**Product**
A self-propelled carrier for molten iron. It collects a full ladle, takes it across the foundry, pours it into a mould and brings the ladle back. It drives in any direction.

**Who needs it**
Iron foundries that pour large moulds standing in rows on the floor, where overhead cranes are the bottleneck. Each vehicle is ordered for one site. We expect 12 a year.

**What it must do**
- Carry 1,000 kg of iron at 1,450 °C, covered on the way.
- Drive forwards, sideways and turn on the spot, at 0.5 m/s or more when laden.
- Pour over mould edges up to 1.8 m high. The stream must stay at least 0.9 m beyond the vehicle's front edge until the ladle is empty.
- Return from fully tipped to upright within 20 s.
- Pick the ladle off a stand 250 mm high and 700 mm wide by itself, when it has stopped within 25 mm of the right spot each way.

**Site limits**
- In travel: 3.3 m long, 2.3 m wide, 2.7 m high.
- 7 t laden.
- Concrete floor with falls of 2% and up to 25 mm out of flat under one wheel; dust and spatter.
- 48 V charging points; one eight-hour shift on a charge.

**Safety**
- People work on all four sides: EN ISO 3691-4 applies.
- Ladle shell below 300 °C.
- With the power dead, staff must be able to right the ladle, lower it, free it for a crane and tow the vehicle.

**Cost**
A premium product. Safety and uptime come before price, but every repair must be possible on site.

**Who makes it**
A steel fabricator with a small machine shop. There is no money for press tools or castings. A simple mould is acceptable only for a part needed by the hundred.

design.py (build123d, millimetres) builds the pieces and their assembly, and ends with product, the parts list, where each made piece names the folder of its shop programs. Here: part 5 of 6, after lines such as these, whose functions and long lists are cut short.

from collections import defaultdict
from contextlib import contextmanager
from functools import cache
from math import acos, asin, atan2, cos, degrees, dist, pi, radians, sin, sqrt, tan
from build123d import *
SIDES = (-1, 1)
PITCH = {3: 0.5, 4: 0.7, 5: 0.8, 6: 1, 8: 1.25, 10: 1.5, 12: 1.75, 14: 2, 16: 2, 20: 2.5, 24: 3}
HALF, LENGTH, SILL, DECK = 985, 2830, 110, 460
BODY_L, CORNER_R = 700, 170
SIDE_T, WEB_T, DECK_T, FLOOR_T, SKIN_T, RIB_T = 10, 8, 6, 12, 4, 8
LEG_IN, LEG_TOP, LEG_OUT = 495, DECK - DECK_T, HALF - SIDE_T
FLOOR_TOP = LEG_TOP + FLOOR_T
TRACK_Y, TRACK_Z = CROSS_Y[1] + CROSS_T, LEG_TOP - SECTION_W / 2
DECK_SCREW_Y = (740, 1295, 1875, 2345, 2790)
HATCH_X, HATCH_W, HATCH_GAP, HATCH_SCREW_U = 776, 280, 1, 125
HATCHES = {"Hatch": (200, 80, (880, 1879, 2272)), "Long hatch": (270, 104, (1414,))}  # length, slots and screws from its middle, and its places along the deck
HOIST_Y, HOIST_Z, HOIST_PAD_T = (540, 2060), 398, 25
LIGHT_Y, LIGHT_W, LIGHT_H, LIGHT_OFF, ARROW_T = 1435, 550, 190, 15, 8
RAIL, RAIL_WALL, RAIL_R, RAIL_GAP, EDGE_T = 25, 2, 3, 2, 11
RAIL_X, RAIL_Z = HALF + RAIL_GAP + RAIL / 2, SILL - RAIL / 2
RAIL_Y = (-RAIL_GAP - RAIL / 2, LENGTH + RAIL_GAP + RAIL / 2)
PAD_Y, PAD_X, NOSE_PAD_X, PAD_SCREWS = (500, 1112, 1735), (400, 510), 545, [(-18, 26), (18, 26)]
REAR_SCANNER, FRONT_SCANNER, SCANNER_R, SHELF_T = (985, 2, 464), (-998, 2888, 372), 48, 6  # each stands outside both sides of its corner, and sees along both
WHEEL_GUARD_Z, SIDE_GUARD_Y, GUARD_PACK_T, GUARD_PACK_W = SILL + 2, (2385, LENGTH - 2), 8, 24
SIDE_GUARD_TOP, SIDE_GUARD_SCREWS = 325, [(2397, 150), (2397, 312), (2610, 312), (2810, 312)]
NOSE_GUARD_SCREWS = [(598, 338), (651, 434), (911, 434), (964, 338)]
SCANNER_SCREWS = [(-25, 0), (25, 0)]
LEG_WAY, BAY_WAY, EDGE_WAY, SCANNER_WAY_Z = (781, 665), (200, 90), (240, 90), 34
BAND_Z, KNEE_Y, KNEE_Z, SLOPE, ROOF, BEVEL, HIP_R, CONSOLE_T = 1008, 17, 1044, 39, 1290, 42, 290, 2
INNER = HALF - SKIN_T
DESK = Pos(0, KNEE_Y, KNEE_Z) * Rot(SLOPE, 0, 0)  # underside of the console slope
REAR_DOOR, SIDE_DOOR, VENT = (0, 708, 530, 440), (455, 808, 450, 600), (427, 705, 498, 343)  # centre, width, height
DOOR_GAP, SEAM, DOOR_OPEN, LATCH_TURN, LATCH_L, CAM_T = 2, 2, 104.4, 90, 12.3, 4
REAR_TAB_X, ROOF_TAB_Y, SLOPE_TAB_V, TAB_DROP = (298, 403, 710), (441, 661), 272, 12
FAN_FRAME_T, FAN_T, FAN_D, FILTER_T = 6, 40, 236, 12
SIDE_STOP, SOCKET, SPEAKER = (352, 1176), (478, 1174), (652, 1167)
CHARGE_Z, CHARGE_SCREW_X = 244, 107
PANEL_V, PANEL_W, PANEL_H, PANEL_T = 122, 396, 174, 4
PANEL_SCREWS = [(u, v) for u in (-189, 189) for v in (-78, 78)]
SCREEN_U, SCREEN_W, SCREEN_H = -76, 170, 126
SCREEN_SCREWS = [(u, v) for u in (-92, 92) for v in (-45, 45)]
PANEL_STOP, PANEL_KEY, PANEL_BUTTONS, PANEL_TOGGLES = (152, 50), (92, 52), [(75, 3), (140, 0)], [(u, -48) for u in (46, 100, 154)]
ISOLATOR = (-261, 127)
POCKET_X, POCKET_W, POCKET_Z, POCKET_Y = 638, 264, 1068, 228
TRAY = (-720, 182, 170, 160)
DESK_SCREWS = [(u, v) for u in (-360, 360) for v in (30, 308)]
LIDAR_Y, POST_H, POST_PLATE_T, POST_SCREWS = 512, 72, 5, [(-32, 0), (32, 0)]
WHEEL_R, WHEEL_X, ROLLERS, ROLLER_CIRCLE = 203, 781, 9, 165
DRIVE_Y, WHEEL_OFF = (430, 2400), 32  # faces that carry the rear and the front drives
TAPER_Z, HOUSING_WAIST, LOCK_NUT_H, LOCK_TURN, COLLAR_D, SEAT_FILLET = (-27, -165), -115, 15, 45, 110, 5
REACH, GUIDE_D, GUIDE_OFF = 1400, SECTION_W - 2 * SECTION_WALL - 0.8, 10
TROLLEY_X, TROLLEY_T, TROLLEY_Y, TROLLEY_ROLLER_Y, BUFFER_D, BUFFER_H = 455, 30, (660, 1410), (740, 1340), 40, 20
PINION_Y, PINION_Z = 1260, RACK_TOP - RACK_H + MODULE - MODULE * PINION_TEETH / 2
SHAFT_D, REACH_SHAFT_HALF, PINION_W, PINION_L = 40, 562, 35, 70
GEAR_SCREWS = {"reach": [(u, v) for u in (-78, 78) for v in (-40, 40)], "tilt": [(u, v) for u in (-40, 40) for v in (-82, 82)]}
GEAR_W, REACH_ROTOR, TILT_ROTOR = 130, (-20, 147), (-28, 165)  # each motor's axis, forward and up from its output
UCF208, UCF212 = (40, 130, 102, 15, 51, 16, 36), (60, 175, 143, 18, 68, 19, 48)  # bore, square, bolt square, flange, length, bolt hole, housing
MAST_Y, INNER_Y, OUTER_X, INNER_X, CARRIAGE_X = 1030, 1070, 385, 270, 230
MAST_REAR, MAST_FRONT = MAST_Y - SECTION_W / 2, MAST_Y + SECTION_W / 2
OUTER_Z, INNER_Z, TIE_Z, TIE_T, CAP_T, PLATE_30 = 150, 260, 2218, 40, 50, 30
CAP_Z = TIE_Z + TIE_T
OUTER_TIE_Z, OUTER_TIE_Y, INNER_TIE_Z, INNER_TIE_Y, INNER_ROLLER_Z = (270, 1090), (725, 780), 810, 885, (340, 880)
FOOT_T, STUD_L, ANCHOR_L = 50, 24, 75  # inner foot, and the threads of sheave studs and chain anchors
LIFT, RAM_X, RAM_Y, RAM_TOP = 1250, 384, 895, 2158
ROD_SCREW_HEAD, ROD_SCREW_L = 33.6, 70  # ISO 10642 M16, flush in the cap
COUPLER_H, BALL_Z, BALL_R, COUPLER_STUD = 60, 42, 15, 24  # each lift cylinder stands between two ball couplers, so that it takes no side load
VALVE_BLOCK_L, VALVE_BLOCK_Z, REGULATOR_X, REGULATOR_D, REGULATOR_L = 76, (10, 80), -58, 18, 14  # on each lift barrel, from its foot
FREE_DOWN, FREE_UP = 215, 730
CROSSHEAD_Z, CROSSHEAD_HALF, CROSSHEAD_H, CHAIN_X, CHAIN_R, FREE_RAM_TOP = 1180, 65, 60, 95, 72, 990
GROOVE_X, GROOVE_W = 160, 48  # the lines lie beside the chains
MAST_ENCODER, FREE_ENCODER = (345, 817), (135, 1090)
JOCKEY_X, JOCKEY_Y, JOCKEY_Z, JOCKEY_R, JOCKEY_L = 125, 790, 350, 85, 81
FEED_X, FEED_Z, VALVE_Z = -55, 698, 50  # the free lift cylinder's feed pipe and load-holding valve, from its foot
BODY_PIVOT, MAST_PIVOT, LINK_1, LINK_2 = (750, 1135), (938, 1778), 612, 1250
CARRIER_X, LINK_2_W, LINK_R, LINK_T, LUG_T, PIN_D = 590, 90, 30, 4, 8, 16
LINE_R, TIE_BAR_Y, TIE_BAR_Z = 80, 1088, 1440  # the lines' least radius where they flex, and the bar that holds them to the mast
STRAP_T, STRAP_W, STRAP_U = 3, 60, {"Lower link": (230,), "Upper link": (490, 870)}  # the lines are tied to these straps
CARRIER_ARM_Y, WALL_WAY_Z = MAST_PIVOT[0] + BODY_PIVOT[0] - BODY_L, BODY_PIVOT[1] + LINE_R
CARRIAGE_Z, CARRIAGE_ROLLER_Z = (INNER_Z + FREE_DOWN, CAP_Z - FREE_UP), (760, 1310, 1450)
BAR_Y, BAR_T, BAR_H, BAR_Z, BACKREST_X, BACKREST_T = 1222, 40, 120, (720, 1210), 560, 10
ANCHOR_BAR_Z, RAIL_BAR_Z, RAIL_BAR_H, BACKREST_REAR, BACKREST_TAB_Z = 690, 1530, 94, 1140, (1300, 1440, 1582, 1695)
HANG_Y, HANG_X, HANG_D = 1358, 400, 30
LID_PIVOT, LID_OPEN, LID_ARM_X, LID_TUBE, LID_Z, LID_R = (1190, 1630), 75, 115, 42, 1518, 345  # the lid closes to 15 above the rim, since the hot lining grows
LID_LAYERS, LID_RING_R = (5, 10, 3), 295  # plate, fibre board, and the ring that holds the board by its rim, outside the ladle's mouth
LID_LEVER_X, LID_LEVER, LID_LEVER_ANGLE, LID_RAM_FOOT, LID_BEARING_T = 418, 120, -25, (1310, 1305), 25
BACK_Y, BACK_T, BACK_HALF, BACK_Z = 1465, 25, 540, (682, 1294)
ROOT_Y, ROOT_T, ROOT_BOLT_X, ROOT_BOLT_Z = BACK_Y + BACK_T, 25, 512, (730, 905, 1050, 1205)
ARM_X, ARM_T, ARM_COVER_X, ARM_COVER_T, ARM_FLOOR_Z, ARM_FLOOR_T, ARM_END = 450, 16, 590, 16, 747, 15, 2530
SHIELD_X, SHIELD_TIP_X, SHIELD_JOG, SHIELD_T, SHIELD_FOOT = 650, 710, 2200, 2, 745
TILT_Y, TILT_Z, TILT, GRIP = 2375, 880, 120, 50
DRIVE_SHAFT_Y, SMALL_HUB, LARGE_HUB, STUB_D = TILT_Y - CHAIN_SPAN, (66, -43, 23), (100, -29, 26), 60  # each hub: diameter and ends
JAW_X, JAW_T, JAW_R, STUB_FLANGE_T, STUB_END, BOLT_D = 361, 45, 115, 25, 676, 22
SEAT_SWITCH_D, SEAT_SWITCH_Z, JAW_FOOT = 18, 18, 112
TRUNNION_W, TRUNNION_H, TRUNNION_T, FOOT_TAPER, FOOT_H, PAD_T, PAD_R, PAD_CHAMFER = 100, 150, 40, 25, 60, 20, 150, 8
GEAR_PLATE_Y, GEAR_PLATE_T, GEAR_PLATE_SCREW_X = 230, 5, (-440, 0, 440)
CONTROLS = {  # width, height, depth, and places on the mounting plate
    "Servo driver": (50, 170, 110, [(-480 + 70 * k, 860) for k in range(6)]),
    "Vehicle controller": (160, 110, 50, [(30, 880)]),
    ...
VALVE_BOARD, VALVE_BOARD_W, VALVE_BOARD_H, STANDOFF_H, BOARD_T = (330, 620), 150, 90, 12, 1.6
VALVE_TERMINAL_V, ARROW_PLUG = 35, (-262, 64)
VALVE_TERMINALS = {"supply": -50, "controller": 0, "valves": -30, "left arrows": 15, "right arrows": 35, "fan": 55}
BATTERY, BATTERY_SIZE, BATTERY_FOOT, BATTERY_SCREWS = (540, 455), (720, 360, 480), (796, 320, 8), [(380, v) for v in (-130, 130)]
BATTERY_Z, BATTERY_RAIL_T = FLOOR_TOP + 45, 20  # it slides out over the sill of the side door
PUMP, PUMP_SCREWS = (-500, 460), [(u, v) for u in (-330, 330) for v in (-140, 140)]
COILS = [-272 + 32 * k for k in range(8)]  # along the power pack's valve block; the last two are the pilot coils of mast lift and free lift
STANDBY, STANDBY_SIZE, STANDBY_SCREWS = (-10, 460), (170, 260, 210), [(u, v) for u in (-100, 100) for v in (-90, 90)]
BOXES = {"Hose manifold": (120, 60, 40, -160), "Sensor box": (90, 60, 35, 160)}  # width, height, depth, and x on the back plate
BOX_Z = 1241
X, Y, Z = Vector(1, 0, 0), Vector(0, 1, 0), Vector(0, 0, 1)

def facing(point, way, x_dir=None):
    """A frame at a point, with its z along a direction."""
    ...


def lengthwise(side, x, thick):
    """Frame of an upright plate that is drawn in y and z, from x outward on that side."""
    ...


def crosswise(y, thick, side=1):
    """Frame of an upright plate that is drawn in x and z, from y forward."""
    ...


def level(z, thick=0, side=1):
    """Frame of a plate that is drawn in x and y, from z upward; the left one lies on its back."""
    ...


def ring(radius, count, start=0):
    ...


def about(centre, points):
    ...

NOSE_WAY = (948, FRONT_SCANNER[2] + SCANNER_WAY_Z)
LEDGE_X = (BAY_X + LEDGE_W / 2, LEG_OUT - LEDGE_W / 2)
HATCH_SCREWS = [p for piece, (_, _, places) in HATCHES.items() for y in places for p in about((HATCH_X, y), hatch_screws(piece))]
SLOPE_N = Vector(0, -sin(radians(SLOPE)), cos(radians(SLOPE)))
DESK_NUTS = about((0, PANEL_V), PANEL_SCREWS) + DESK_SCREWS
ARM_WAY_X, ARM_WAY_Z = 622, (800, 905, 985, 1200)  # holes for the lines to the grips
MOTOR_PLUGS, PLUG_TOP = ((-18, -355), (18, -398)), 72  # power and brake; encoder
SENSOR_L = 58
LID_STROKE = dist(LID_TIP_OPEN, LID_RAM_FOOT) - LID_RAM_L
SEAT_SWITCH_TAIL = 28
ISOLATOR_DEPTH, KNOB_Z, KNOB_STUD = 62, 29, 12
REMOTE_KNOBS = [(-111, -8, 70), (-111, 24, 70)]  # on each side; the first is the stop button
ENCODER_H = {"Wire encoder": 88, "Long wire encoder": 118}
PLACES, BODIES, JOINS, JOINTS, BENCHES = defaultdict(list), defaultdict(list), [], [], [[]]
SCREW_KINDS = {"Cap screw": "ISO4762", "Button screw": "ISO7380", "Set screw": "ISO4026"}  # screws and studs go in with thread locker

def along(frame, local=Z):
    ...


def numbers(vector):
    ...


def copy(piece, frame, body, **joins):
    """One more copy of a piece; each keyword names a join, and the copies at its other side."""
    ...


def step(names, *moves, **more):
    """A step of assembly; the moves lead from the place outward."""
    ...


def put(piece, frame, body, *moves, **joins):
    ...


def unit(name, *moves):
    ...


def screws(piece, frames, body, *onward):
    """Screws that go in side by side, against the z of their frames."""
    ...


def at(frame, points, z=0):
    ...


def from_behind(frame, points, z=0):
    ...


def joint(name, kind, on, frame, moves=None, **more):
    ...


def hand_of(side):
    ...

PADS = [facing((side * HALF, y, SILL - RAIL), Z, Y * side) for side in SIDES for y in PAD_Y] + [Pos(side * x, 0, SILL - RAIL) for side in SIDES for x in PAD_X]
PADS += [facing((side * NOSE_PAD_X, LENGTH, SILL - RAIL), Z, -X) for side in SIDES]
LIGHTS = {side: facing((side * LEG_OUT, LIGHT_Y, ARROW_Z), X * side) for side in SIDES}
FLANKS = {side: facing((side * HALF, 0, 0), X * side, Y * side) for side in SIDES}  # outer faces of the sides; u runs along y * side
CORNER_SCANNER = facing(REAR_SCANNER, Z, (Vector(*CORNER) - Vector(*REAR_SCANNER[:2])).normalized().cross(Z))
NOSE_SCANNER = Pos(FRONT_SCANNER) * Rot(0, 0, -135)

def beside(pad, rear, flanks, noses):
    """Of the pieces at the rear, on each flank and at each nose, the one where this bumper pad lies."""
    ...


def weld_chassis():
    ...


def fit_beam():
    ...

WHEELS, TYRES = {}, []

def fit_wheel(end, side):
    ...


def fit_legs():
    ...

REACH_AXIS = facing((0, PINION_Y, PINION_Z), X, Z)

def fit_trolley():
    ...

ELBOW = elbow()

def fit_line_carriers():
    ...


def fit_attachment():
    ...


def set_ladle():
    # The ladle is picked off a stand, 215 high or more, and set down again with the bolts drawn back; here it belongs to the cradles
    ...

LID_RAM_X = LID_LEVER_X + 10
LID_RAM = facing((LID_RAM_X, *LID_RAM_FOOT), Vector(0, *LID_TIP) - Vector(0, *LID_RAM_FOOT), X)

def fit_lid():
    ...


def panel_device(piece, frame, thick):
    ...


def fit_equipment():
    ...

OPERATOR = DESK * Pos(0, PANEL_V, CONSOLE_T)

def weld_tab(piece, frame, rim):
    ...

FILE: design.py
def fit_console():
    c = "chassis"
    rear_tabs = [facing((s * x, SKIN_T, BAND_Z), Z, -Y) for s in SIDES for x in REAR_TAB_X]
    side_tabs = {s: [facing((s * INNER, y, ROOF - BEVEL), Z, X * s) for y in ROOF_TAB_Y] + [DESK * facing((s * INNER, SLOPE_TAB_V, -BEVEL), Z, X * s)] for s in SIDES}
    with unit("console", Z * 350):
        top = put("Console top", Location(), c)
        step([copy("Clinch nut M4", f, c, press=top) for f in from_behind(DESK, DESK_NUTS)], -SLOPE_N * 10)
        plate = put("Post plate", Pos(0, LIDAR_Y, ROOF - POST_PLATE_T), c, -Z * 30, weld=top)
        band = put("Console band", Location(), c, -Y * 60, weld=top)
        for s in SIDES:
            frame = facing((s * INNER, 0, ROOF - BEVEL), (1, 0, s), Y) * Pos(0, 0, -CONSOLE_T * (s < 0))
            bevel = put("Console bevel", frame, c, Vector(s, 0, 1) * 30, weld=[top, band])
            for tab, rim in zip(side_tabs[s], (bevel, bevel, band)):
                weld_tab("Side tab", tab, rim)
        for tab in rear_tabs:
            weld_tab("Rear tab", tab, band)
        pocket = put("Pocket", Pos(POCKET_X, 0, 0), c, -Z * 60, weld=top)
        for x in (POCKET_X - POCKET_W / 2 - CONSOLE_T, POCKET_X + POCKET_W / 2):
            put("Pocket cheek", lengthwise(1, x, CONSOLE_T), c, -Z * 220, weld=[top, pocket])
        put("Tray floor", DESK * Pos(*TRAY[:2], -CONSOLE_T), c, -SLOPE_N * 30, weld=top)
        with unit("operator panel", SLOPE_N * 80):
            put("Operator panel", OPERATOR, c)
            put("Screen", OPERATOR * Pos(SCREEN_U, 0), c, -SLOPE_N * 30)
            screws("Cap screw M4x10", from_behind(OPERATOR * Pos(SCREEN_U, 0), SCREEN_SCREWS, -6), c)
            for piece, places in (("Stop button", [PANEL_STOP]), ("Key switch", [PANEL_KEY]), ("Push button", PANEL_BUTTONS), ("Selector", PANEL_TOGGLES)):
                for frame in at(OPERATOR, places, PANEL_T):
                    panel_device(piece, frame, PANEL_T)
        screws("Button screw M4x8", at(OPERATOR, PANEL_SCREWS, PANEL_T), c)
        screws("Button screw M4x6", at(DESK, DESK_SCREWS, CONSOLE_T), c)
        switch = DESK * Pos(*ISOLATOR, CONSOLE_T)
        put("Isolator", switch, c, -SLOPE_N * 60)
        put("Ring nut", switch, c, SLOPE_N * 60)
        put("Isolator knob", switch * Pos(0, 0, KNOB_Z), c, SLOPE_N * 30)
        post = Pos(0, LIDAR_Y, ROOF + CONSOLE_T)
        put("Grommet", facing((0, LIDAR_Y, ROOF - POST_PLATE_T), -Z), c, -Z * 20, press=plate)
        put("Lidar post", post, c, Z * 40)
        put("Navigation scanner", post * Pos(0, 0, POST_H), c, Z * 40)
        screws("Cap screw M6x90", from_behind(post, POST_SCREWS, -CONSOLE_T - POST_PLATE_T), c)
    for tabs in (rear_tabs, *side_tabs.values()):
        screws("Button screw M5x10", [tab * facing((SKIN_T, 0, -TAB_DROP), X) for tab in tabs], c)
    seat = Pos(POCKET_X, 138, POCKET_Z)
    step([copy("Remote", seat, c, rests=pocket), copy("Remote guard", seat, c), copy("Remote stop", seat * facing(REMOTE_KNOBS[0], -X), c)], Z * 220)


def fit_outside():
    c = "chassis"
    for s in SIDES:
        put("Deck", level(LEG_TOP, DECK_T, s), c, Z * 6, X * s * 550)
        screws("Button screw M6x16", [Pos(s * x, y, DECK) for x in LEDGE_X for y in DECK_SCREW_Y], c)
        step([copy(piece, Pos(s * HATCH_X, y, LEG_TOP), c) for piece, (_, _, places) in HATCHES.items() for y in places], Z * 30)
        screws("Button screw M6x16", [Pos(s * x, y, DECK) for x, y in HATCH_SCREWS], c)
        for frame in at(FLANKS[s], [(s * y, HOIST_Z) for y in HOIST_Y]):
            step([copy("Hoist ring", frame, c), copy("Hoist bolt", frame, c)], X * s * 60)
    for frame in (CORNER_SCANNER, NOSE_SCANNER):
        step([copy("Safety scanner", frame, c), copy("Scanner window", frame, c)], along(frame, -Y) * 120)
        screws("Cap screw M5x16", from_behind(frame, SCANNER_SCREWS, -SHELF_T), c)
    (rear, front), z = RAIL_Y, RAIL_Z
    with unit("bumper", -Z * 150):
        runs = [("Rear", Pos(-RAIL_X, rear, z), None), ("Side", Pos(-RAIL_X, front, z) * Rot(0, 0, -90), 0), ("Side", Pos(RAIL_X, rear, z) * Rot(0, 0, 90), 0),
                ("Nose", Pos(-RAIL_X, front, z) * Rot(180, 0, 0), 1), ("Nose", Pos(RAIL_X, front, z) * Rot(0, 0, 180), 2)]
        rails = []
        for which, frame, to in runs:
            rails += [put(f"{which} rail", frame, c, Z * 50, weld=rails[to]) if rails else put(f"{which} rail", frame, c)]
        step([copy("Bumper bracket", pad * Pos(0, 0, -8), c, weld=beside(pad, rails[0], rails[1:3], rails[3:])) for pad in PADS], -Z * 30)
        edges = [put(f"{which} safety edge", frame, c, along(frame, -Y) * 30, glue=rail) for (which, frame, _), rail in zip(runs, rails)]
        for k, (side, end, a, b) in enumerate(((1, 1, 2, 4), (-1, 1, 1, 3), (-1, -1, 0, 1), (1, -1, 0, 2))):
            corner = Pos(side * (RAIL_X + RAIL / 2), RAIL_Y[end > 0] + end * RAIL / 2, z) * Rot(0, 0, 90 * k)
            put("Edge corner", corner, c, Vector(side, end) * 20, glue=[edges[a], edges[b]])
    screws("Cap screw M8x20", [f for pad in PADS for f in from_behind(pad, PAD_SCREWS, -8)], c)
    for s in SIDES:
        with unit(f"{hand_of(s)} side guard", X * s * 60):
            packer = put("Guard packer", lengthwise(s, HALF, GUARD_PACK_T), c)
            put("Side guard", lengthwise(s, HALF + GUARD_PACK_T, SKIN_T), c, X * s * 50, weld=packer)
        screws("Cap screw M8x20", [facing((s * (HALF + GUARD_PACK_T + SKIN_T), y, z), X * s) for y, z in SIDE_GUARD_SCREWS], c)
        put("Nose guard", crosswise(LENGTH, SKIN_T, s), c, Y * 60)
        screws("Button screw M6x10", [facing((s * x, LENGTH + SKIN_T, z), Y) for x, z in NOSE_GUARD_SCREWS], c)


def lay_out():
    weld_chassis()
    fit_beam()
    fit_legs()
    for end in (0, 1):
        for side in SIDES:
            fit_wheel(end, side)
    fit_trolley()
    fit_attachment()
    set_ladle()
    fit_lid()
    fit_equipment()
    fit_console()
    fit_outside()
    fit_line_carriers()
    joint("reach", "slide", "chassis", facing((0, MAST_Y, TRACK_Z), Y), "trolley", range=[0, REACH])
    joint("reach shaft", "hinge", "trolley", REACH_AXIS)
    joint("mast lift", "slide", "trolley", Pos(0, MAST_Y, INNER_ROLLER_Z[1]), "inner mast", range=[0, LIFT])
    joint("free lift", "slide", "inner mast", Pos(0, INNER_Y, CARRIAGE_ROLLER_Z[1]), "carriage", range=[-FREE_DOWN, FREE_UP])
    joint("crosshead", "slide", "inner mast", Pos(0, MAST_Y, FREE_RAM_TOP), range=[-FREE_DOWN / 2, FREE_UP / 2])
    joint("lid", "hinge", "carriage", facing((0, *LID_PIVOT), X), range=[0, LID_OPEN])
    joint("lid barrel", "hinge", "carriage", facing((LID_RAM_X, *LID_RAM_FOOT), X))
    joint("lid rod", "slide", "lid barrel", LID_RAM * Pos(0, 0, 100), range=[0, round(LID_STROKE, 2)])
    joint("tilt", "hinge", "carriage", facing((0, TILT_Y, TILT_Z), -X), "cradles", range=[0, TILT], after={"lid": LID_OPEN})
    joint("tilt shaft", "hinge", "carriage", facing((0, DRIVE_SHAFT_Y, TILT_Z), -X))


def copies(piece, shape):
    return [frame * shape for frame in PLACES[piece]]


# ---------------------------------------------------------------- materials and bought units

S235, S355, DC01, C45, CRMO = "mild steel S235", "structural steel S355", "steel DC01", "steel C45", "alloy steel 42CrMo4"
SS304, AL6061 = "stainless steel 304", "aluminium 6061-T6"
YELLOW, BLACK, SILVER = "#f7bd4e paint", "#333335 paint", "#b4b8bd paint"  # ladle, cradles, arms and lid take silicone paint for 600 deg C
WHEEL_MOTOR = "servo gear motor 48 V 1.2 kW 3000 rpm, planetary reducer 100:1, with brake, lockable hand release and encoder"
REACH_MOTOR = "servo helical-worm gear motor 48 V 1 kW 3000 rpm, 150:1, with brake, lockable hand release, hand drive and absolute encoder"
TILT_MOTOR = "servo double worm gear motor 48 V 1.5 kW 1500 rpm, 600:1, with brake, push-in hand drive that lifts it, and absolute encoder"
LIFT_RAM = "hydraulic lift cylinder, plunger 40, stroke 1250, 160 bar, with pilot-operated load-holding valve"
FREE_RAM = "hydraulic free lift cylinder 75/50, stroke 472, 160 bar, with pilot-operated load-holding valve"
REMOTE = "radio remote control with two joysticks, a two-channel stop button and its own cell"
COUPLER = "self-aligning ball coupler M16 for cylinders, 5 deg, 40 kN"
COMBINED_BEARING = "weld-in combined mast roller bearing 130, spigot 60, with adjustable side roller"
LID_CYLINDER = "hydraulic cylinder 25/16, stroke 145, 160 bar, with check valve and two end switches"
GRIP_RAM = "hydraulic locking cylinder 28/22, stroke 50, 160 bar, with check valve, thermal relief at 200 bar and position switch"  # the ladle warms the oil that is locked in it


def thread(male, d, start, end, pitch=None):
    return {"male": male, "d": d, "pitch": pitch or PITCH[d], "from": list(start), "to": list(end)}


def tapped(d, depth, points=((0, 0),)):
    return [thread(False, d, (u, v, 0), (u, v, -depth)) for u, v in points]


def set_thread(bore_r, hub_r, z):
    return thread(False, 8, (-hub_r, 0, z), (-bore_r, 0, z))


def made(material, finish, *names):
    return {name: {"folder": name.lower().replace(" ", "_"), "material": material, "finish": finish} for name in names}


def bought(name, finish, grams, **more):
    return {"bought": name, "finish": finish, "grams": grams, **more}


def standard(piece):
    kind, _, size = piece.rpartition(" ")
    return f"{SCREW_KINDS[kind]} {size}"


BUTTON_THREAD = [thread(True, 22, (0, 0, 0), (0, 0, -24), 1)]
REGULATOR_THREAD = [thread(True, REGULATOR_D, (0, 0, 0), (0, 0, -REGULATOR_L), 1.5)]
lay_out()
PIECES = {
    **made(S355, YELLOW, "Leg side", "Leg web", "Cross plate", "Reach track", "Bulkhead", "Hoist pad", "Reach stop"),
    **made(S235, YELLOW, "Belly plate", "Leg floor", "Leg rib", "Leg nose", "Ledge", "Leg brace", "Deck", "Hatch", "Long hatch", "Body floor", "Battery rail", "Front wall", "Rear skin",
           "Left panel", "Right panel", "Rear door", "Side door", "Door stop", "Vent panel", "Fan frame", "Corner shelf", "Nose shelf", "Scanner cheek",
           "Side guard", "Guard packer", "Nose guard"),
    **made(S235, BLACK, "Bumper pad", "Bumper bracket", "Rear rail", "Side rail", "Nose rail", "Pivot lug", "Lower link", "Upper link", "Carrier arm",
           "Hose guard", "Backrest tab", "Guide cheek", "Guide plate", "Bobbin lug", "Lid arm", "Lid hanger", "Lid lug", "Lid plate", "Link strap", "Tie bar", "Operator panel",
           "Post plate"),
    **made(DC01, BLACK, "Console top", "Console band", "Console bevel", "Rear tab", "Side tab", "Pocket", "Pocket cheek", "Tray floor"),
    **made(S355, BLACK, "Beam face", "Beam stay", "Beam plate", "Beam tube", "Trolley side", "Trolley tie", "Outer upright", "Inner upright", "Roller boss",
           "Outer foot", "Outer tie", "Top tie", "Mast cap", "Mast ear", "Ram stay", "Ram fork", "Sheave hanger", "Inner foot", "Carriage stop", "Inner tie", "Crosshead", "Carriage plate",
           "Upper bar", "Lower bar", "Anchor bar", "Carriage lug", "Backrest side", "Backrest rail", "Lid bearing", "Lid shaft", "Lid knuckle", "Lid lever",
           "Ram lug", "Back plate", "Hanger cheek", "Arm root", "Arm plate", "Arm cover", "Arm post", "Arm floor", "Arm keel", "Arm rib", "Cradle",
           "Stub shaft", "Stub flange"),
    **made(S355, SILVER, "Left ladle shell", "Right ladle shell", "Ladle base", "Trunnion pad", "Pad rib", "Trunnion", "Ladle lug", "Ladle lip", "Rim ring"),
    **made(SS304, "#f0f0ee paint", "Left shield", "Right shield", "Left shield top", "Right shield top"),
    **made(SS304, "stainless steel", "Lid shield", "Heat screen"),
    **made(C45, "blackened steel", "Bearing housing", "Beam pin", "Pinion", "Mast pin", "Elbow pin", "Body pin", "Spool pin", "Ram pin", "Hand shaft"),
    **made(C45, "steel", "Rack", "Reach shaft", "Jockey rod"),
    **made(CRMO, "blackened steel", "Wheel shaft", "Hanger pin"),
    **made(CRMO, "steel", "Tilt shaft"),
    **made(S235, "zinc steel", "Mounting plate"),
    **made("hardened shaft steel", "steel", "Roller axle"),
    **made("aluminium 7075-T6", "aluminium", "Left wheel plate", "Right wheel plate", "Left inner plate", "Right inner plate", "Wheel hub"),
    **made(AL6061, "aluminium", "Roller core"),
    **made(AL6061, YELLOW, "Hub cap"),
    **made(AL6061, BLACK, "Lidar post", "Hose bobbin", "Guide spool"),
    **made("rubber", "#d9a030 rubber", "Roller tread"),
    **made("phosphor bronze", "bronze", "Beam bush", "Jockey slider"),
    **made("acrylic", "#35e03c plastic", "Arrow", "Arrow lens"),
    **made("FR4", "green plastic", "Arrow board", "Valve board"),
    "Needle bearing": bought("needle and thrust roller bearing NKXR 20 Z, greased, with gap-seal cap", "steel", 65),
    "Taper cup": bought("taper roller bearing 32014", "steel", 290),
    "Taper cone": bought("taper roller bearing 32014", "steel", 550),
    "Large taper cup": bought("taper roller bearing 32018", "steel", 560),
    "Large taper cone": bought("taper roller bearing 32018", "steel", 1190),
    "Beam shim": bought("pack of shim rings DIN 988, 50 x 63, 3 thick", "steel", 27),
    "Grease nipple": bought("grease nipple DIN 71412 A, M10", "zinc steel", 6, threads=[thread(True, 10, (0, 0, 0), (0, 0, -5.5))]),
    "Shaft seal": bought("radial shaft seal 110 x 140 x 12", "black rubber", 110, material="rubber NBR"),
    "Lock nut": bought("bearing nut KMK 13, M65 x 2, with locking screw", "steel", 200, threads=[thread(False, 65, (0, 0, 0), (0, 0, LOCK_NUT_H), 2)]),
    "Key 12": bought("parallel key DIN 6885 A 12 x 8 x 50", "steel", 36),
    "Sprocket key": bought("parallel key DIN 6885 A 12 x 8 x 63", "steel", 46),
    "Long key 12": bought("parallel key DIN 6885 A 12 x 8 x 110", "steel", 81),
    "Key 22": bought("parallel key DIN 6885 A 22 x 14 x 100", "steel", 230),
    "Short key 18": bought("parallel key DIN 6885 A 18 x 11 x 63", "steel", 92),
    "Wheel motor": bought(WHEEL_MOTOR, "#303236 paint", 19000),
    "Wheel motor output": bought(WHEEL_MOTOR, "steel", 900),
    "Reach motor": bought(REACH_MOTOR, "#2468b4 paint", 24000, threads=tapped(12, 26, GEAR_SCREWS["reach"])),
    "Reach motor output": bought(REACH_MOTOR, "steel", 1600, threads=[set_thread(SHAFT_D / 2, 30, -GEAR_W - 10)]),
    "Tilt motor": bought(TILT_MOTOR, "#303236 paint", 46000, threads=tapped(12, 26, GEAR_SCREWS["tilt"])),
    "Tilt motor output": bought(TILT_MOTOR, "steel", 1600, threads=[set_thread(SHAFT_D / 2, 30, -GEAR_W - 10)]),
    "Flange bearing 208": bought("flange bearing unit UCF208", "#2d4f3c paint", 1300),
    "Bearing insert 208": bought("flange bearing unit UCF208", "steel", 600, threads=[set_thread(UCF208[0] / 2, UCF208[0] / 2 + 8, UCF208[4] - 7.5)]),
    "Flange bearing 212": bought("flange bearing unit UCF212, hot-service grease", "#2d4f3c paint", 2700),
    "Bearing insert 212": bought("flange bearing unit UCF212, hot-service grease", "steel", 1500, threads=[set_thread(UCF212[0] / 2, UCF212[0] / 2 + 8, UCF212[4] - 7.5)]),
    "Guide roller stud": bought(COMBINED_BEARING, "blackened steel", 2100, material=S355),
    "Guide roller": bought(COMBINED_BEARING, "blackened steel", 3200),
    "Sheave stud": bought("hose sheave 136, two grooves, with ball bearing, stud M24", "blackened steel", 1700, threads=[thread(True, 24, (0, 0, 0), (0, 0, -STUD_L))]),
    "Sheave": bought("hose sheave 136, two grooves, with ball bearing, stud M24", "blackened steel", 3600),
    "Chain sheave stud": bought("chain sheave 136 with hose groove and ball bearings, stud M24", "blackened steel", 3000, threads=[thread(True, 24, (0, 0, 0), (0, 0, -STUD_L))]),
    "Chain sheave": bought("chain sheave 136 with hose groove and ball bearings, stud M24", "blackened steel", 5200),
    "Jockey wheel stud": bought("polyamide hose sheave 200 with ball bearing, stud M24", "blackened steel", 1900, threads=[thread(True, 24, (0, 0, 0), (0, 0, -STUD_L))]),
    "Jockey wheel": bought("polyamide hose sheave 200 with ball bearing, stud M24", "black plastic", 2000),
    "Line clamp": bought("multiple hose and cable clamp with rubber jaws", "black plastic", 130),
    "Buffer": bought("polyurethane impact buffer 40 x 20, 80 Shore A, stud M8", "black rubber", 55, material="rubber", threads=[thread(True, 8, (0, 0, 0), (0, 0, -14))]),
    "Lift barrel": bought(LIFT_RAM, BLACK, 27000, threads=[thread(False, 16, (0, 0, 0), (0, 0, 32)),
                                                           thread(False, REGULATOR_D, (REGULATOR_X, 0, VALVE_BLOCK_Z[1]), (REGULATOR_X, 0, VALVE_BLOCK_Z[1] - REGULATOR_L - 3), 1.5)]),
    "Lift rod": bought(LIFT_RAM, "blackened steel", 13900, threads=tapped(16, 34)),
    "Coupler socket": bought(COUPLER, "blackened steel", 360, threads=[thread(False, 16, (0, 0, 0), (0, 0, 23))]),

    "Coupler ball": bought(COUPLER, "blackened steel", 220, threads=[thread(True, 16, (0, 0, COUPLER_H), (0, 0, COUPLER_H + COUPLER_STUD))]),
    "Lift regulator": bought("pressure-compensated lowering regulator, cartridge M18 x 1.5, 12 l/min", "zinc steel", 80, threads=REGULATOR_THREAD),  # the mast sinks at 0.16 m/s at most
    "Free lift regulator": bought("pressure-compensated lowering regulator, cartridge M18 x 1.5, 24 l/min", "zinc steel", 80, threads=REGULATOR_THREAD),  # and the carriage at 0.18
    "Countersunk screw M16x70": bought("countersunk socket screw ISO 10642, M16 x 70, class 10.9", "blackened steel", 125, threads=[thread(True, 16, (0, 0, -10), (0, 0, -ROD_SCREW_L))]),
    "Free lift barrel": bought(FREE_RAM, BLACK, 15500, threads=[thread(False, 16, (0, 0, 0), (0, 0, 32)), thread(False, 14, (FEED_X, -25, VALVE_Z), (FEED_X, -10, VALVE_Z), 1.5),
                                                                thread(False, REGULATOR_D, (FEED_X - 15, 0, VALVE_Z), (FEED_X - 12 + REGULATOR_L, 0, VALVE_Z), 1.5)]),
    "Pressure sensor": bought("pressure transmitter 250 bar, 24 V, CAN, M14 x 1.5", "stainless steel", 90, threads=[thread(True, 14, (0, 0, 0), (0, 0, -12), 1.5)]),
    "Free lift rod": bought(FREE_RAM, "chrome", 11000, threads=tapped(16, 34)),
    "Lid barrel": bought(LID_CYLINDER, BLACK, 1100),
    "Lid rod": bought(LID_CYLINDER, "blackened steel", 650),
    "Grip barrel": bought(GRIP_RAM, "steel", 700),
    "Grip bolt": bought(GRIP_RAM, "chrome", 740),
    "Small sprocket": bought("sprocket 16B-1, 11 teeth, long hub, bore 40 with two keyways", "blackened steel", 1400, threads=[set_thread(SHAFT_D / 2, SMALL_HUB[0] / 2, SMALL_HUB[1] + 7)]),
    "Large sprocket": bought("sprocket 16B-1, 23 teeth, bore 60 with two keyways", "blackened steel", 5200, threads=[set_thread(STUB_D / 2, LARGE_HUB[0] / 2, LARGE_HUB[1] + 7)]),
    "Tilt chain": bought("roller chain 16B-1 in two lengths, joined by two chain turnbuckles M16 with lock nuts, 30 take-up each", "steel", 6000),
    "Seat switch": bought("inductive proximity switch M18 x 1, 24 V, for 230 deg C", "stainless steel", 70, threads=[thread(True, SEAT_SWITCH_D, (0, 0, 0), (0, 0, TRUNNION_H / 2 + 1 - JAW_FOOT), 1)]),
    "Chain anchor": bought("leaf chain anchor bolt M20 for LH1244", "blackened steel", 420, threads=[thread(True, 20, (0, 0, -20), (0, 0, -ANCHOR_L))]),
    "Lid bush": bought("wrapped bronze bush 40 x 44 x 25", "bronze", 55, material="phosphor bronze"),
    "Lid blanket": bought("rigid ceramic fibre board for 1600 deg C, 13 thick", "#77797c paint", 1600),
    "Ladle insulation": bought("microporous insulation board for 1100 deg C, 5 thick", "#c9c6bf paint", 3600, material="ceramic"),
    "Safety lining": bought("insulating castable safety lining for 1500 deg C, 25 thick", "#c9c6bf paint", 80000, material="ceramic"),
    "Expansion joint": bought("ceramic fibre blanket for 1430 deg C, 25 thick, cut to a ring", "#e4e2dc paint", 330, material="ceramic"),
    "Ladle lining": bought("alumina castable ladle lining for 1 t of iron", "#b9b4aa paint", 295000, material="ceramic"),
    "Hoist ring": bought("swivel hoist ring M24, 4 t", YELLOW, 1900, threads=[thread(True, 24, (0, 0, 0), (0, 0, -SIDE_T - HOIST_PAD_T))]),
    "Hoist bolt": bought("swivel hoist ring M24, 4 t", "#3a3d45 paint", 200),
    "Rear safety edge": bought("self-adhesive safety contact edge 20 x 11, 2,025 long", "black rubber", 420, material="rubber EPDM"),
    "Side safety edge": bought("self-adhesive safety contact edge 20 x 11, 2,885 long", "black rubber", 600, material="rubber EPDM"),
    "Nose safety edge": bought("self-adhesive safety contact edge 20 x 11, 515 long", "black rubber", 110, material="rubber EPDM"),
    "Edge corner": bought("corner connector for safety contact edge 20 x 11", "black rubber", 5, material="rubber EPDM"),
    "Floor grommet": bought("rubber edge liner for an opening 210 x 40", "black rubber", 25, material="rubber EPDM"),
    "Wall grommet": bought("rubber edge liner for an opening 88 x 28", "black rubber", 6, material="rubber EPDM"),
    "Grommet": bought("push-in rubber grommet 14 x 9", "black rubber", 1, material="rubber EPDM"),
    "Safety scanner": bought("safety laser scanner 24 V 5 W, 275 deg, three fields", "#f0b820 plastic", 600, threads=[thread(False, 5, (u, v, 0), (u, v, 14)) for u, v in SCANNER_SCREWS]),
    "Scanner window": bought("safety laser scanner 24 V 5 W, 275 deg, three fields", "black plastic", 70),
    "Navigation scanner": bought("navigation laser scanner 24 V 10 W", "#e4e4e4 paint", 1200, threads=[thread(False, 6, (u, v, 0), (u, v, 18)) for u, v in POST_SCREWS]),
    "Stop button": bought("emergency stop button 22 mm, two channels", "#e02828 plastic", 70, threads=BUTTON_THREAD),
    "Stop collar": bought("emergency stop button 22 mm, two channels", "#f0c020 plastic", 10),
    "Isolator": bought("battery isolator 48 V 250 A, push to open", "black plastic", 480, threads=[thread(True, 22, (0, 0, 0), (0, 0, 8), 1), thread(True, 8, (0, 0, KNOB_Z), (0, 0, KNOB_Z + KNOB_STUD))]),
    "Isolator knob": bought("mushroom knob 50, M8", "#e02828 plastic", 40, threads=[thread(False, 8, (0, 0, 0), (0, 0, KNOB_STUD + 2))]),
    "Key switch": bought("key switch 22 mm 24 V", "chrome", 70, threads=BUTTON_THREAD),
    "Push button": bought("push button 22 mm 24 V", "#8a8d92 plastic", 40, threads=BUTTON_THREAD),
    "Selector": bought("selector switch 22 mm 24 V", "chrome", 45, threads=BUTTON_THREAD),
    "Ring nut": bought("panel nut M22 x 1", "black plastic", 3, threads=[thread(False, 22, (0, 0, 0), (0, 0, 6), 1)]),
    "Screen": bought("touch screen 8 inch 24 V 8 W", "#1c1d20 plastic", 800),
    "Remote": bought(REMOTE, "#eab020 plastic", 1500),
    "Remote guard": bought(REMOTE, "black plastic", 350),
    "Remote stop": bought(REMOTE, "#e02828 plastic", 15),
    "Charge plate": bought("AGV charging brush plate 48 V 200 A", "#5cc896 plastic", 1500),
    "Charge contact": bought("AGV charging brush plate 48 V 200 A", "copper", 480, material="copper"),
    "Latch": bought("quarter-turn handle latch with detent", "chrome", 110, threads=[thread(True, 22, (0, 0, 0), (0, 0, -12), 1)]),
    "Latch handle": bought("quarter-turn handle latch with detent", "chrome", 120, threads=[thread(False, 6, (0, 0, -LATCH_L - CAM_T), (0, 0, 12 - LATCH_L - CAM_T))]),
    "Latch cam": bought("cranked latch cam 48, square 8", "zinc steel", 40),
    "Hinge leaf": bought("weld-on concealed hinge", "zinc steel", 60, material=S235),
    "Hinge neck": bought("weld-on concealed hinge", "zinc steel", 130, material=S235),
    "Weld bush": bought("tapped weld boss M4, 20 x 15", "steel", 35, material=S235, threads=[thread(False, 4, (0, 0, 0), (0, 0, LIGHT_OFF))]),
    "Weld boss": bought("tapped weld boss M8, 25 x 10", "steel", 35, material=S235, threads=[thread(False, 8, (0, 0, 0), (0, 0, LID_LAYERS[1]))]),
    "Pendant socket": bought("service and pendant socket plate 24 V", "#44474e plastic", 180),
    "Speaker": bought("voice warning speaker 24 V 10 W", "black plastic", 200),
    "Fan": bought("filter fan 250 mm 24 V 18 W, blowing inward", "black plastic", 950),
    "Filter mat": bought("fine filter mat ISO ePM10 50 %, 236 dia x 12", "black plastic", 15, material="foam"),
    "Board cover": bought("polycarbonate cover IP65, 170 x 110 x 45, with gasket and cable glands", "#9a9da2 plastic", 190, material="PC"),
    "Servo driver": bought("servo driver 48 V 40 A, 100 A peak, CAN, safe torque off, brake output", "#26282c paint", 900),
    "Vehicle controller": bought("AGV navigation controller 24 V 20 W", "aluminium", 900),
    "Safety controller": bought("safety controller 24 V, two channels, with contactor feedback", "#f0c020 plastic", 400),
    "Radio receiver": bought("safety radio receiver 24 V, CAN, with a two-channel stop output to EN 62745", "#70747a plastic", 350),
    "Converter": bought("DC converter 48 V to 24 V 20 A", "aluminium", 1100),
    "Pump controller": bought("pump motor controller 48 V 250 A", "aluminium", 1700),
    "Contactor": bought("sealed contactor IP67, 48 V 300 A, coil 24 V, with mirror contact and terminal boots", "black plastic", 900),
    "Precharge unit": bought("precharge relay, coil 24 V, with resistor 10 ohm 100 W", "aluminium", 350),
    "Main fuse": bought("fuse 250 A 80 V in its closed holder", "black plastic", 250),
    "Control fuse": bought("fuse 16 A 80 V in its closed holder", "black plastic", 80),
    "Terminal rail": bought("closed distribution box IP65, with fused terminals 48 V and 24 V", "#9a9da2 plastic", 700),
    "Hose manifold": bought("hydraulic distributor block 160 bar, two ways to four", "blackened steel", 2100),
    "Sensor box": bought("sensor junction box 24 V, CAN", "black plastic", 200),
    "Standoff": bought("hexagon standoff M3 x 12, male and female", "brass", 2, threads=[thread(True, 3, (0, 0, 0), (0, 0, -5)), thread(False, 3, (0, 0, STANDOFF_H), (0, 0, STANDOFF_H - 7))]),
    "Battery": bought("lithium iron phosphate battery 48 V 400 Ah with protection and thermistors", "#26282c paint", 190000),
    "Power pack": bought("hydraulic power pack 48 V 4.5 kW, 20 l/min, 160 bar, reversible pump, with tank, filter, relief, pilot accumulator and eight valve coils 24 V", "#4a4e55 paint", 78000),
    "Hand pump": bought("hydraulic hand pump 160 bar, with a four-way selector and two hand lowering valves", "#4a4e55 paint", 3600),
    "Standby supply": bought("DC standby supply 48 V 20 Ah 60 A, lithium iron phosphate with protection and thermistors, charger, fuse and output contactor", "#26282c paint", 13000),
    "Wire encoder": bought("draw-wire encoder 24 V, CAN, 1.5 m", "aluminium", 600),
    "Long wire encoder": bought("draw-wire encoder 24 V, CAN, 3 m", "aluminium", 900),
    "Nut M20": {"bought": "ISO7040 M20"},
    "Clinch nut M4": {"bought": "CLINCH M4"},
    "Clinch nut M5": {"bought": "CLINCH M5"},
    "Clip": {"bought": "DIN6799 12"},
    "Washer M20": {"bought": "ISO7089 M20"},
    **{piece: {"bought": standard(piece), "finish": "blackened steel"} for piece in PLACES if piece.startswith(tuple(SCREW_KINDS))},
    "Button screw M8x12": {"bought": "ISO7380 M8x12", "finish": "stainless steel"},
}


# ---------------------------------------------------------------- cables, hoses and chains

CABLES = []
PLUS, MINUS, MOTOR, SIGNAL, SAFETY, HOSE = "#b02018 plastic", "black plastic", "#2a2a2c plastic", "#3a3a3c plastic", "#d8b020 plastic", "black rubber"
RISER_Y, OVER_Z, LEG_RUN_Z, BEHIND_MAST_Y, DROP_X, DROP_Y = 55, 1012, 365, 760, 250, 810
CARRIED = {-1: (7, 7, 7, 7, 7, 14, 14), 1: (7, 12, 8, 8, 12, 6)}  # the lines of each carrier lie side by side, from the inside outward
LANE_GAP, ELBOW_LOOP_U, MAST_LOOP_Z, BESIDE_MAST_X, BESIDE_MAST_Z = 2, 30, 1640, 468, 1300


def cable(d, finish, *legs):
    """Each leg is a body and the line's corners on it, which are bent at four diameters; on a sheave, at its radius."""
    through = []
    for body, corners, *radius in legs:
        points = [Vector(c) for c in corners]
        runs = [b - a for a, b in zip(points, points[1:])]
        rooms = [run.length / (2 - (k in (0, len(runs) - 1))) for k, run in enumerate(runs)]
        stations = [(points[0], runs[0])]
        for k, (before, after) in enumerate(zip(runs, runs[1:])):
            back = min((radius or [4 * d])[0] * tan(radians(before.get_angle(after)) / 2), rooms[k], rooms[k + 1])
            stations += [(points[k + 1] - before.normalized() * back, before), (points[k + 1] + after.normalized() * back, after)]
        for point, way in stations + [(points[-1], runs[-1])]:
            if not through or dist(through[-1][1], point) > 2:
                through.append([body, [round(v, 2) for v in point], numbers(way.normalized())])
    CABLES.append({"d": d, "finish": finish, "through": through})


def wire(d, finish, *corners):
    cable(d, finish, ("chassis", corners))


def run(start, **moves):
    """Corners of a line that moves along one axis at a time, to the coordinate given; x2 is its second move along x."""
    corners = [tuple(start)]
    for axis, value in moves.items():
        corners.append(tuple(value if name == axis[0] else old for name, old in zip("xyz", corners[-1])))
    return corners


def plug(piece, row, offset=0, k=0):
    _, height, depth, places = CONTROLS[piece]
    return Vector(places[k][0] + offset, GEAR_PLATE_Y - depth - 12, places[k][1] + row * height / 4)


def terminal(name, row):
    return Vector(VALVE_BOARD[0] + VALVE_TERMINALS[name], GEAR_PLATE_Y - STANDOFF_H - BOARD_T, VALVE_BOARD[1] + row * VALVE_TERMINAL_V)


def patch_lead(d, finish, a, b, y):
    wire(d, finish, a, (a.X, y, a.Z), (b.X, y, b.Z), b)


def over_panel(start, x, y, z):
    """From a plug up and over the mounting plate, and sideways to that point."""
    behind = GEAR_PLATE_Y + 30
    return run(start, y=RISER_Y, z=OVER_Z, y2=behind) + run((start.X, (behind + y) / 2, z), y=y, x=x)


def into_leg(start, x, lane):
    return over_panel(start, x, LEG_WAY[1], OVER_Z + 16 * lane) + [(x, LEG_WAY[1], LEG_RUN_Z)]


def on_console(frame, depth, end, d, finish):
    back = (frame * Pos(0, 0, -depth)).position
    wire(d, finish, back, back - SLOPE_N * 28, (end.X, RISER_Y + 20, OVER_Z - 40), (end.X, RISER_Y + 20, end.Z), end)


def wire_supply():
    post, knob = Vector(BATTERY[0] - BATTERY_SIZE[0] / 2 + 75, BATTERY[1], BATTERY_Z + BATTERY_SIZE[2] + 30), (DESK * Pos(*ISOLATOR, CONSOLE_T - ISOLATOR_DEPTH)).position
    under, deeper = knob - SLOPE_N * 55, knob - SLOPE_N * 112

    def down_to(end, z, y, *corners):
        front = run(corners[-1], z=z, y=y)
        return *corners, *front[1:], (end.X, y, end.Z), end
    fuse, common = plug("Main fuse", -1, 8), plug("Terminal rail", 1, 103)
    wire(13, PLUS, *down_to(fuse, 790, 50, *run(post - Y * 30, z=under.Z + 45, x=fuse.X, y=under.Y + 19)))
    fuse = plug("Main fuse", 1, -7)
    wire(13, PLUS, *down_to(fuse, 760, 75, knob + X * 16, *run(under + X * 16, x=fuse.X)))
    wire(13, PLUS, *down_to(plug("Contactor", -1, -20), 790, 50, knob - X * 16, *run(deeper - X * 16, x=-92)))
    wire(13, MINUS, *down_to(common, 760, 70, *run(post + Y * 30, z=under.Z + 60, x=-70, y=under.Y - 20)))
    patch_lead(13, PLUS, plug("Contactor", 1, 15), plug("Contactor", -1, -15, 2), 100)
    patch_lead(13, PLUS, plug("Contactor", 1, -15, 2), plug("Terminal rail", -1, 85), 70)
    for row in SIDES:
        patch_lead(5, PLUS, plug("Contactor", row, 15, 2), plug("Precharge unit", row, -5), 125)
    patch_lead(13, PLUS, plug("Contactor", -1), plug("Contactor", -1, 0, 1), 85)
    for k, (finish, end) in enumerate(((MINUS, plug("Terminal rail", -1, 45)), (PLUS, plug("Contactor", 1, -15, 1)))):
        rise = run((24 * k - 12, 0, CHARGE_Z), y=BAY_WAY[1] - 8 + 16 * k, x=BAY_WAY[0] - 30 + 120 * k, z=(530, end.Z)[k])
        wire(13, finish, *rise, (end.X, rise[-1][1], end.Z), end)
        patch_lead(13, finish, plug("Terminal rail", -1, -100 + 20 * k), plug("Pump controller", -1, -20 * k), 95 - 20 * k)
        wire(13, finish, *run(plug("Pump controller", 1, -20 + 20 * k), y=95 - 20 * k, x=-570 - 20 * k, y2=265 + 16 * k, x2=PUMP[0] + 200 - 20 * k, z=790, y3=PUMP[1], z2=FLOOR_TOP + 215))
    patch_lead(8, MOTOR, plug("Contactor", -1, 20, 1), plug("Control fuse", -1), 115)
    patch_lead(8, MOTOR, plug("Control fuse", 1), plug("Converter", -1, 25), 115)
    patch_lead(8, MOTOR, plug("Converter", -1, -25), plug("Terminal rail", -1, 10), 40)
    for k in range(6):
        patch_lead(10, MOTOR, plug("Terminal rail", 1, -100 + 24 * k), plug("Servo driver", -1, -10, k), 68)
    for k, (d, finish, start) in enumerate(((10, MOTOR, plug("Terminal rail", 1, 84)), (5, SAFETY, plug("Safety controller", 1, -7)), (8, MOTOR, plug("Converter", 1, -25)))):
        x = STANDBY[0] - 40 + 40 * k
        wire(d, finish, *over_panel(start, x, STANDBY[1], 1058 - 12 * k), (x, STANDBY[1], FLOOR_TOP + STANDBY_SIZE[2] + 20))


def wire_controls():
    chain = [plug("Servo driver", -1, u, k) for k in range(6) for u in (2, 12)] + [plug("Vehicle controller", -1, -60)]
    for a, b in zip(chain[1::2], chain[2::2]):
        patch_lead(6, SIGNAL, a, b, 85)
    for a, b, y in ((plug("Pump controller", 1, 50), chain[0], 85), (plug("Terminal rail", 1, 50), plug("Vehicle controller", -1, -30), 100),
                    (plug("Terminal rail", 1, 70), plug("Safety controller", -1, -32), 90), (plug("Vehicle controller", -1, 50), plug("Safety controller", -1, -22), 98),
                    (plug("Vehicle controller", -1, 30), plug("Radio receiver", -1), 80), (plug("Vehicle controller", -1, 10), terminal("controller", -1), 60),
                    (plug("Safety controller", -1, -2), terminal("supply", -1), 98),
                    (plug("Vehicle controller", -1, -10), plug("Contactor", 1, 15, 1), 125)):
        patch_lead(5, SIGNAL, a, b, y)
    travel = [plug("Servo driver", 0, u, k) for k in range(5) for u in (-8, 8)]
    for a, b in zip(travel[1::2], travel[2::2]):
        patch_lead(5, SAFETY, a, b, 85)
    for k, end in enumerate((travel[-1], plug("Servo driver", 0, 0, 5), plug("Contactor", 0), plug("Contactor", 0, 0, 2), plug("Precharge unit", 1, 6))):
        patch_lead(5, SAFETY, plug("Safety controller", 0, -30 + 10 * k), end, 48 + 10 * k)
    on_console(OPERATOR * Pos(SCREEN_U, 0), 40, plug("Vehicle controller", 1, -66), 6, SIGNAL)
    for k, place in enumerate(PANEL_TOGGLES + PANEL_BUTTONS[:1]):
        on_console(OPERATOR * Pos(*place), 48 - PANEL_T, plug("Vehicle controller", 1, 25 + 12 * k), 4, SIGNAL)
    for k, place in enumerate((PANEL_KEY, PANEL_BUTTONS[1], PANEL_STOP)):
        on_console(OPERATOR * Pos(*place), 48 - PANEL_T, plug("Safety controller", 1, -32 + 8 * k), 4, SAFETY)
    for s in SIDES:
        wire(5, SAFETY, *over_panel(plug("Safety controller", 1, 8 + 5 * s), s * (HALF - 48), *SIDE_STOP))
    wire(6, SIGNAL, *over_panel(plug("Vehicle controller", 1, 15), 0, LIDAR_Y, ROOF - 40), (0, LIDAR_Y, ROOF + CONSOLE_T + POST_H))
    wire(6, SIGNAL, *over_panel(plug("Vehicle controller", 1, 0), HALF - 35, *SOCKET))
    wire(4, SIGNAL, *over_panel(plug("Vehicle controller", 1, -10), INNER - 36, *SPEAKER))
    fan = (-INNER + LIGHT_OFF + FAN_T, VENT[0], VENT[1] + 122)
    wire(4, SIGNAL, *over_panel(terminal("fan", 1), fan[0] + 80, fan[1], 1100), *run((fan[0] + 80, fan[1], 620), x=fan[0] + 40, z=fan[2]), fan)  # its bight lets the vent panel come off
    valves, *pilots = [(PUMP[0] + u, PUMP[1] + 30, FLOOR_TOP + 462) for u in COILS[5:]]
    wire(9, SIGNAL, *over_panel(terminal("valves", 1), *valves[:2], 1080), valves)
    for k, pilot in enumerate(pilots):
        wire(5, SAFETY, *over_panel(plug("Safety controller", 0, 22 + 12 * k), *pilot[:2], 1065 - 10 * k), pilot)
    patch_lead(6, SAFETY, plug("Radio receiver", -1, -25), plug("Safety controller", -1, 8), 96)
    inward = along(CORNER_SCANNER, Y)
    back, socket = Vector(REAR_SCANNER) + Z * SCANNER_WAY_Z + inward * (SCANNER_R + 8), plug("Safety controller", -1, 30)
    wire(7, SAFETY, back, *run(back + inward * 45, x=socket.X, z=socket.Z, y=socket.Y))
    edge, socket, low = RAIL_Y[0] - RAIL / 2 - EDGE_T / 2, plug("Safety controller", -1, 18), SILL - RAIL - 14
    wire(4, SAFETY, *run((EDGE_WAY[0], edge, RAIL_Z - 9), z=low, y=EDGE_WAY[1], z2=FLOOR_TOP + 60), (socket.X, BAY_WAY[1], socket.Z), socket)


def wire_legs():
    for k, (wheel, (motor, _)) in enumerate(WHEELS.items()):
        frame = PLACES["Wheel motor"][k]
        for n, ((u, z), d, finish) in enumerate(zip(MOTOR_PLUGS, (12, 8), (MOTOR, SIGNAL))):
            end = (frame * Pos(u, PLUG_TOP, z)).position
            x = end.X + (end.X - frame.position.X) * 1.4 * (k > 1)
            corners = into_leg(plug("Servo driver", 1, -8 + 17 * n, k), x, 2 * k + n) + [(x, end.Y - 260, LEG_RUN_Z)] * (k > 1)
            cable(d, finish, ("chassis", corners + [(end.X, end.Y - 120, LEG_RUN_Z)]), ("chassis" if k > 1 else "beam", run((end.X, end.Y - 70, LEG_RUN_Z), y=end.Y, z=end.Z)))
    for s in SIDES:
        board = (LIGHTS[s] * Pos(*ARROW_PLUG, -LIGHT_OFF - BOARD_T)).position
        x = s * (WHEEL_X + 70)
        wire(5, SIGNAL, *into_leg(terminal(f"{hand_of(s)} arrows", 1), x, 8), *run((x, board.Y, LEG_RUN_Z), z=board.Z, x=board.X))
    x, back = -WHEEL_X - 88, (NOSE_SCANNER * Pos(0, SCANNER_R + 8, SCANNER_WAY_Z)).position
    wire(7, SAFETY, *into_leg(plug("Safety controller", 1, 28), x, 9), (x, 2100, LEG_RUN_Z), *run((x, 2250, back.Z - 6), y=DRIVE_Y[1] + 20),
         *run((-NOSE_WAY[0], DRIVE_Y[1] + 200, back.Z), y=back.Y + back.X + NOSE_WAY[0]), back)


def lane_x(side, lane):
    sizes = [d + LANE_GAP for d in CARRIED[side]]
    return side * (CARRIER_X - sum(sizes) / 2 + sum(sizes[:lane]) + sizes[lane] / 2)


def carried(side, lane, lead_in, drop, **lead_out):
    """Legs of a line from the body, through both links of a carrier, and along the side of the mast to its rear, where it turns down.

    From the body's wall to the tie bar it keeps its x, so it only bends and never twists. It is tied to the links' straps; between them it goes over the body's pivot,
    out through the lower link's gate and round the outside of the elbow, where it slackens as the mast runs out. The arch at the mast gives what the upper link's swing takes.
    """
    def in_link(pivot, *spots):
        down = (Vector(0, *ELBOW) - Vector(0, *pivot)).normalized()
        return [Vector(x, *pivot) + down * u + X.cross(down) * v for u, v in spots]

    def strapped(*places):
        return [(u, LINK_R - d / 2) for u in places]

    def round_elbow(length, way):
        return [(length - ELBOW_LOOP_U + 18, way * LINE_R), (length - ELBOW_LOOP_U + 34, way * (LINE_R - 7.5))]
    x, d, half = lane_x(side, lane), CARRIED[side][lane], STRAP_W / 2 + 15
    (low,), (high, middle) = STRAP_U.values()
    lower = in_link(BODY_PIVOT, (0, LINE_R), (30, LINE_R), *strapped(low - half, low + half), (LINK_1 - 2 * ELBOW_LOOP_U, -LINE_R), *round_elbow(LINK_1, -1))
    upper = in_link(MAST_PIVOT, *round_elbow(LINK_2, 1)[::-1], (LINK_2 - 2 * ELBOW_LOOP_U, LINE_R), *strapped(middle + half, high - half))
    y, z = TIE_BAR_Y - LUG_T - d / 2, BESIDE_MAST_Z - abs(x - lane_x(side, 0))
    arch = run((x, y - 2 * LINE_R, MAST_LOOP_Z), z=MAST_LOOP_Z + LINE_R, y=y, z2=z + 25)
    behind = [(side * BESIDE_MAST_X, BEHIND_MAST_Y if abs(drop[0]) < OUTER_X else drop[1], z)] + [(drop[0] + side * 2 * LINE_R, BEHIND_MAST_Y, z)] * (abs(drop[0]) < JOCKEY_X)
    return [("chassis", lead_in + [(x, BODY_PIVOT[0], WALL_WAY_Z)], LINE_R), (f"{hand_of(side)} lower link", lower, LINE_R), (f"{hand_of(side)} upper link", upper, LINE_R),
            ("trolley", arch + [(side * BESIDE_MAST_X, y - 25, z)] + behind + run((*drop, z), **lead_out), LINE_R)]


def on_sheave(x, radius):
    return "crosshead", [(x, MAST_Y + u, CROSSHEAD_Z + v) for u, v in [(-radius, 0), *ring(radius / cos(radians(22.5)), 8, 22.5)[3::-1], (radius, 0)]], radius


LOOP_LANES = (812, 824.5, 832.5, 840.5, 848.5, 856.5)


def loop_mouth(side, lane, d):
    """Where a line goes down through the fixed clamp."""
    return side * (JOCKEY_X - JOCKEY_R - d / 2), LOOP_LANES[lane]


def to_loop(side, lane, d):
    return dict(zip(("x2", "y2", "z2"), (*loop_mouth(side, lane, d), OUTER_TIE_Z[1])))


def looped(side, lane, d, onward, *radius):
    """Legs round a jockey wheel and up through the moving clamp."""
    r, y = JOCKEY_R + d / 2, LOOP_LANES[lane]
    arc = [(side * (JOCKEY_X + u), y, JOCKEY_Z + v) for u, v in [(-r, 0), *ring(r / cos(radians(22.5)), 8, 22.5)[4:], (r, 0)]]
    return [(f"{hand_of(side)} jockey", arc, r), ("inner mast", onward((side * (JOCKEY_X + r), y, INNER_TIE_Z)), *radius)]


def over_crosshead(x, d, onward):
    """Legs over the crosshead, and out through the carriage's lower bar."""
    radius = CHAIN_R - 11 + d / 2
    return [on_sheave(x, radius), ("carriage", run((x, MAST_Y + radius, NOTCH_Z + 50), z=NOTCH_Z) + onward)]


def reeved(side, lane, x, d, onward):
    """Legs from the loop behind the mast to the carriage."""
    y = MAST_Y - CHAIN_R + 11 - d / 2
    return looped(side, lane, d, lambda start: run(start, z=INNER_TIE_Z + 100) + run((x, y, INNER_TIE_Z + 200), z=INNER_TIE_Z + 240)) + over_crosshead(x, d, onward)


NOTCH_Z = BAR_Z[0] + 28


def box_plug(piece, row, offset):
    _, height, depth, x = BOXES[piece]
    return Vector(x + offset, BACK_Y - depth - 12, BOX_Z + row * height / 4)


def to_grip(start, side, y, way_z, across, port):
    """Legs from a box on the back plate and along the arm, to a grip cylinder. The line is laid round its head, and unwinds as the ladle tips."""
    def round_head(radius, angle):
        return side * (STUB_END + 7), *about((TILT_Y, TILT_Z), ring(radius, 1, angle))[0]
    x, radius, angle = side * (ARM_WAY_X + across), 58 + 9 * port, 40 + 25 * port
    z = TILT_Z - radius
    return [("carriage", run(start, y=y, z=way_z, x=x, y2=ROOT_Y + 120) + run((x, 1850, z), y=SHIELD_JOG + 20) + run((side * (STUB_END + 7), SHIELD_JOG + 62, z), y=SHIELD_JOG + 85)),
            ("cradles", [round_head(radius, angle - 50), round_head(radius + 8, angle), round_head(28, angle)])]


def to_seat_switch(side):
    """Legs from the sensor box, under the heat screen and along the arm; the line hangs free between arm and cradle."""
    tail, x = Vector(side * (JAW_X + SEAT_SWITCH_Z), TILT_Y, TILT_Z - JAW_FOOT - SEAT_SWITCH_TAIL), side * (ARM_X - 10)
    start = box_plug("Sensor box", -1, 25 * side)
    return [("carriage", run(start, y=start.Y - 30, z=1150 + 8 * side, x=side * 290, z2=830, y2=1535, z3=720, x2=x, y3=1800, z4=930, y4=2130, z5=890)),
            ("cradles", run((x, TILT_Y - 50, tail.Z - 25), y=TILT_Y, x=tail.X, z=tail.Z))]


def wire_mast():
    def from_panel(start, lane):
        x = lane_x(1, lane)
        return over_panel(start, x, 590 - 16 * lane, WALL_WAY_Z + 20 - 11 * lane) + [(x, BODY_L - 45, WALL_WAY_Z)]
    reach = Vector(TROLLEY_X - GEAR_W - 160, PINION_Y + REACH_ROTOR[0] - 59, PINION_Z + REACH_ROTOR[1] - 22)
    tilt = Vector(ARM_X - GEAR_W - 190, DRIVE_SHAFT_Y + TILT_ROTOR[0] - 64, TILT_Z + TILT_ROTOR[1] - 22)
    for n, (d, finish, x) in enumerate(((12, MOTOR, GROOVE_X - 12), (8, SIGNAL, GROOVE_X + 2))):
        down = {"z": PINION_Z, "y": reach.Y, "x": reach.X - 12 + 24 * n, "z2": reach.Z}
        cable(d, finish, *carried(1, 1 + n, from_panel(plug("Servo driver", 1, -8 + 17 * n, 4), 1 + n), (DROP_X - 7 + 14 * n, DROP_Y), **down))
        plug_x = tilt.X + 18 - 30 * n
        cable(d, finish, *carried(1, 4 - n, from_panel(plug("Servo driver", 1, -8 + 17 * n, 5), 4 - n), loop_mouth(1, n, d), z=OUTER_TIE_Z[1]),
              *reeved(1, n, x, d, [(x, BAR_Y + 90, NOTCH_Z)] + run((plug_x, BACK_Y - 50, 830), y=tilt.Y, z=tilt.Z)))
    mast, free, x = Vector(*MAST_ENCODER, OUTER_TIE_Z[1] + PLATE_30 + 60), Vector(*FREE_ENCODER, INNER_Z + 40), GROOVE_X + 15
    cable(6, SIGNAL, *carried(1, 5, from_panel(plug("Vehicle controller", 1, -22), 5), (mast.X + 70, mast.Y), z=mast.Z, x=mast.X + 36))
    cable(6, SIGNAL, ("trolley", run(mast - X * 36, x=DROP_X + 30, y=BEHIND_MAST_Y - 20, **to_loop(1, 2, 6))),
          *looped(1, 2, 6, lambda start: run(start, z=INNER_TIE_Z + 100, y=MAST_REAR + 30, z2=free.Z, y2=free.Y, x=free.X + 36)))
    cable(5, SIGNAL, ("inner mast", run(free - X * 36, x=70, y=MAST_Y - 50 - SENSOR_L) + run((FEED_X, MAST_Y - 50 - SENSOR_L, INNER_Z + VALVE_Z), y=MAST_Y - 25 - SENSOR_L)))
    box = box_plug("Sensor box", -1, 0)
    cable(6, SIGNAL, ("inner mast", run(free - Y * 25, y=MAST_Y - CHAIN_R + 8) + run((x, MAST_Y - CHAIN_R + 8, free.Z + 150), z=INNER_TIE_Z + 90)),
          *over_crosshead(x, 6, [(x, BAR_Y + 130, NOTCH_Z)] + run((box.X, BAR_Y + 130, 900), z=box.Z, y=box.Y)))
    for s in SIDES:
        cable(5, SIGNAL, *to_seat_switch(s))
        cable(5, SIGNAL, *to_grip(box_plug("Sensor box", 1, 25 * s), s, HANG_Y + 35, ARM_WAY_Z[1], 0, 2))
    switches, box = (LID_RAM * Pos(0, 18, 100)).position, box_plug("Sensor box", 1, 0)
    cable(5, SIGNAL, ("carriage", run(box, y=switches.Y + 55, x=switches.X - 75, z=switches.Z, x2=switches.X - 35)), ("lid barrel", [switches + Y * 25, switches]))
    cable(1, "stainless steel", ("trolley", run(mast + Z * (ENCODER_H["Long wire encoder"] - 60), z=mast.Z + 70)), ("inner mast", run((mast.X, mast.Y, CAP_Z - 12), z=CAP_Z)))
    cable(1, "stainless steel", ("inner mast", run(free + Z * 48, z=free.Z + 60)), ("carriage", run((free.X, free.Y, ANCHOR_BAR_Z - 12), z=ANCHOR_BAR_Z)))
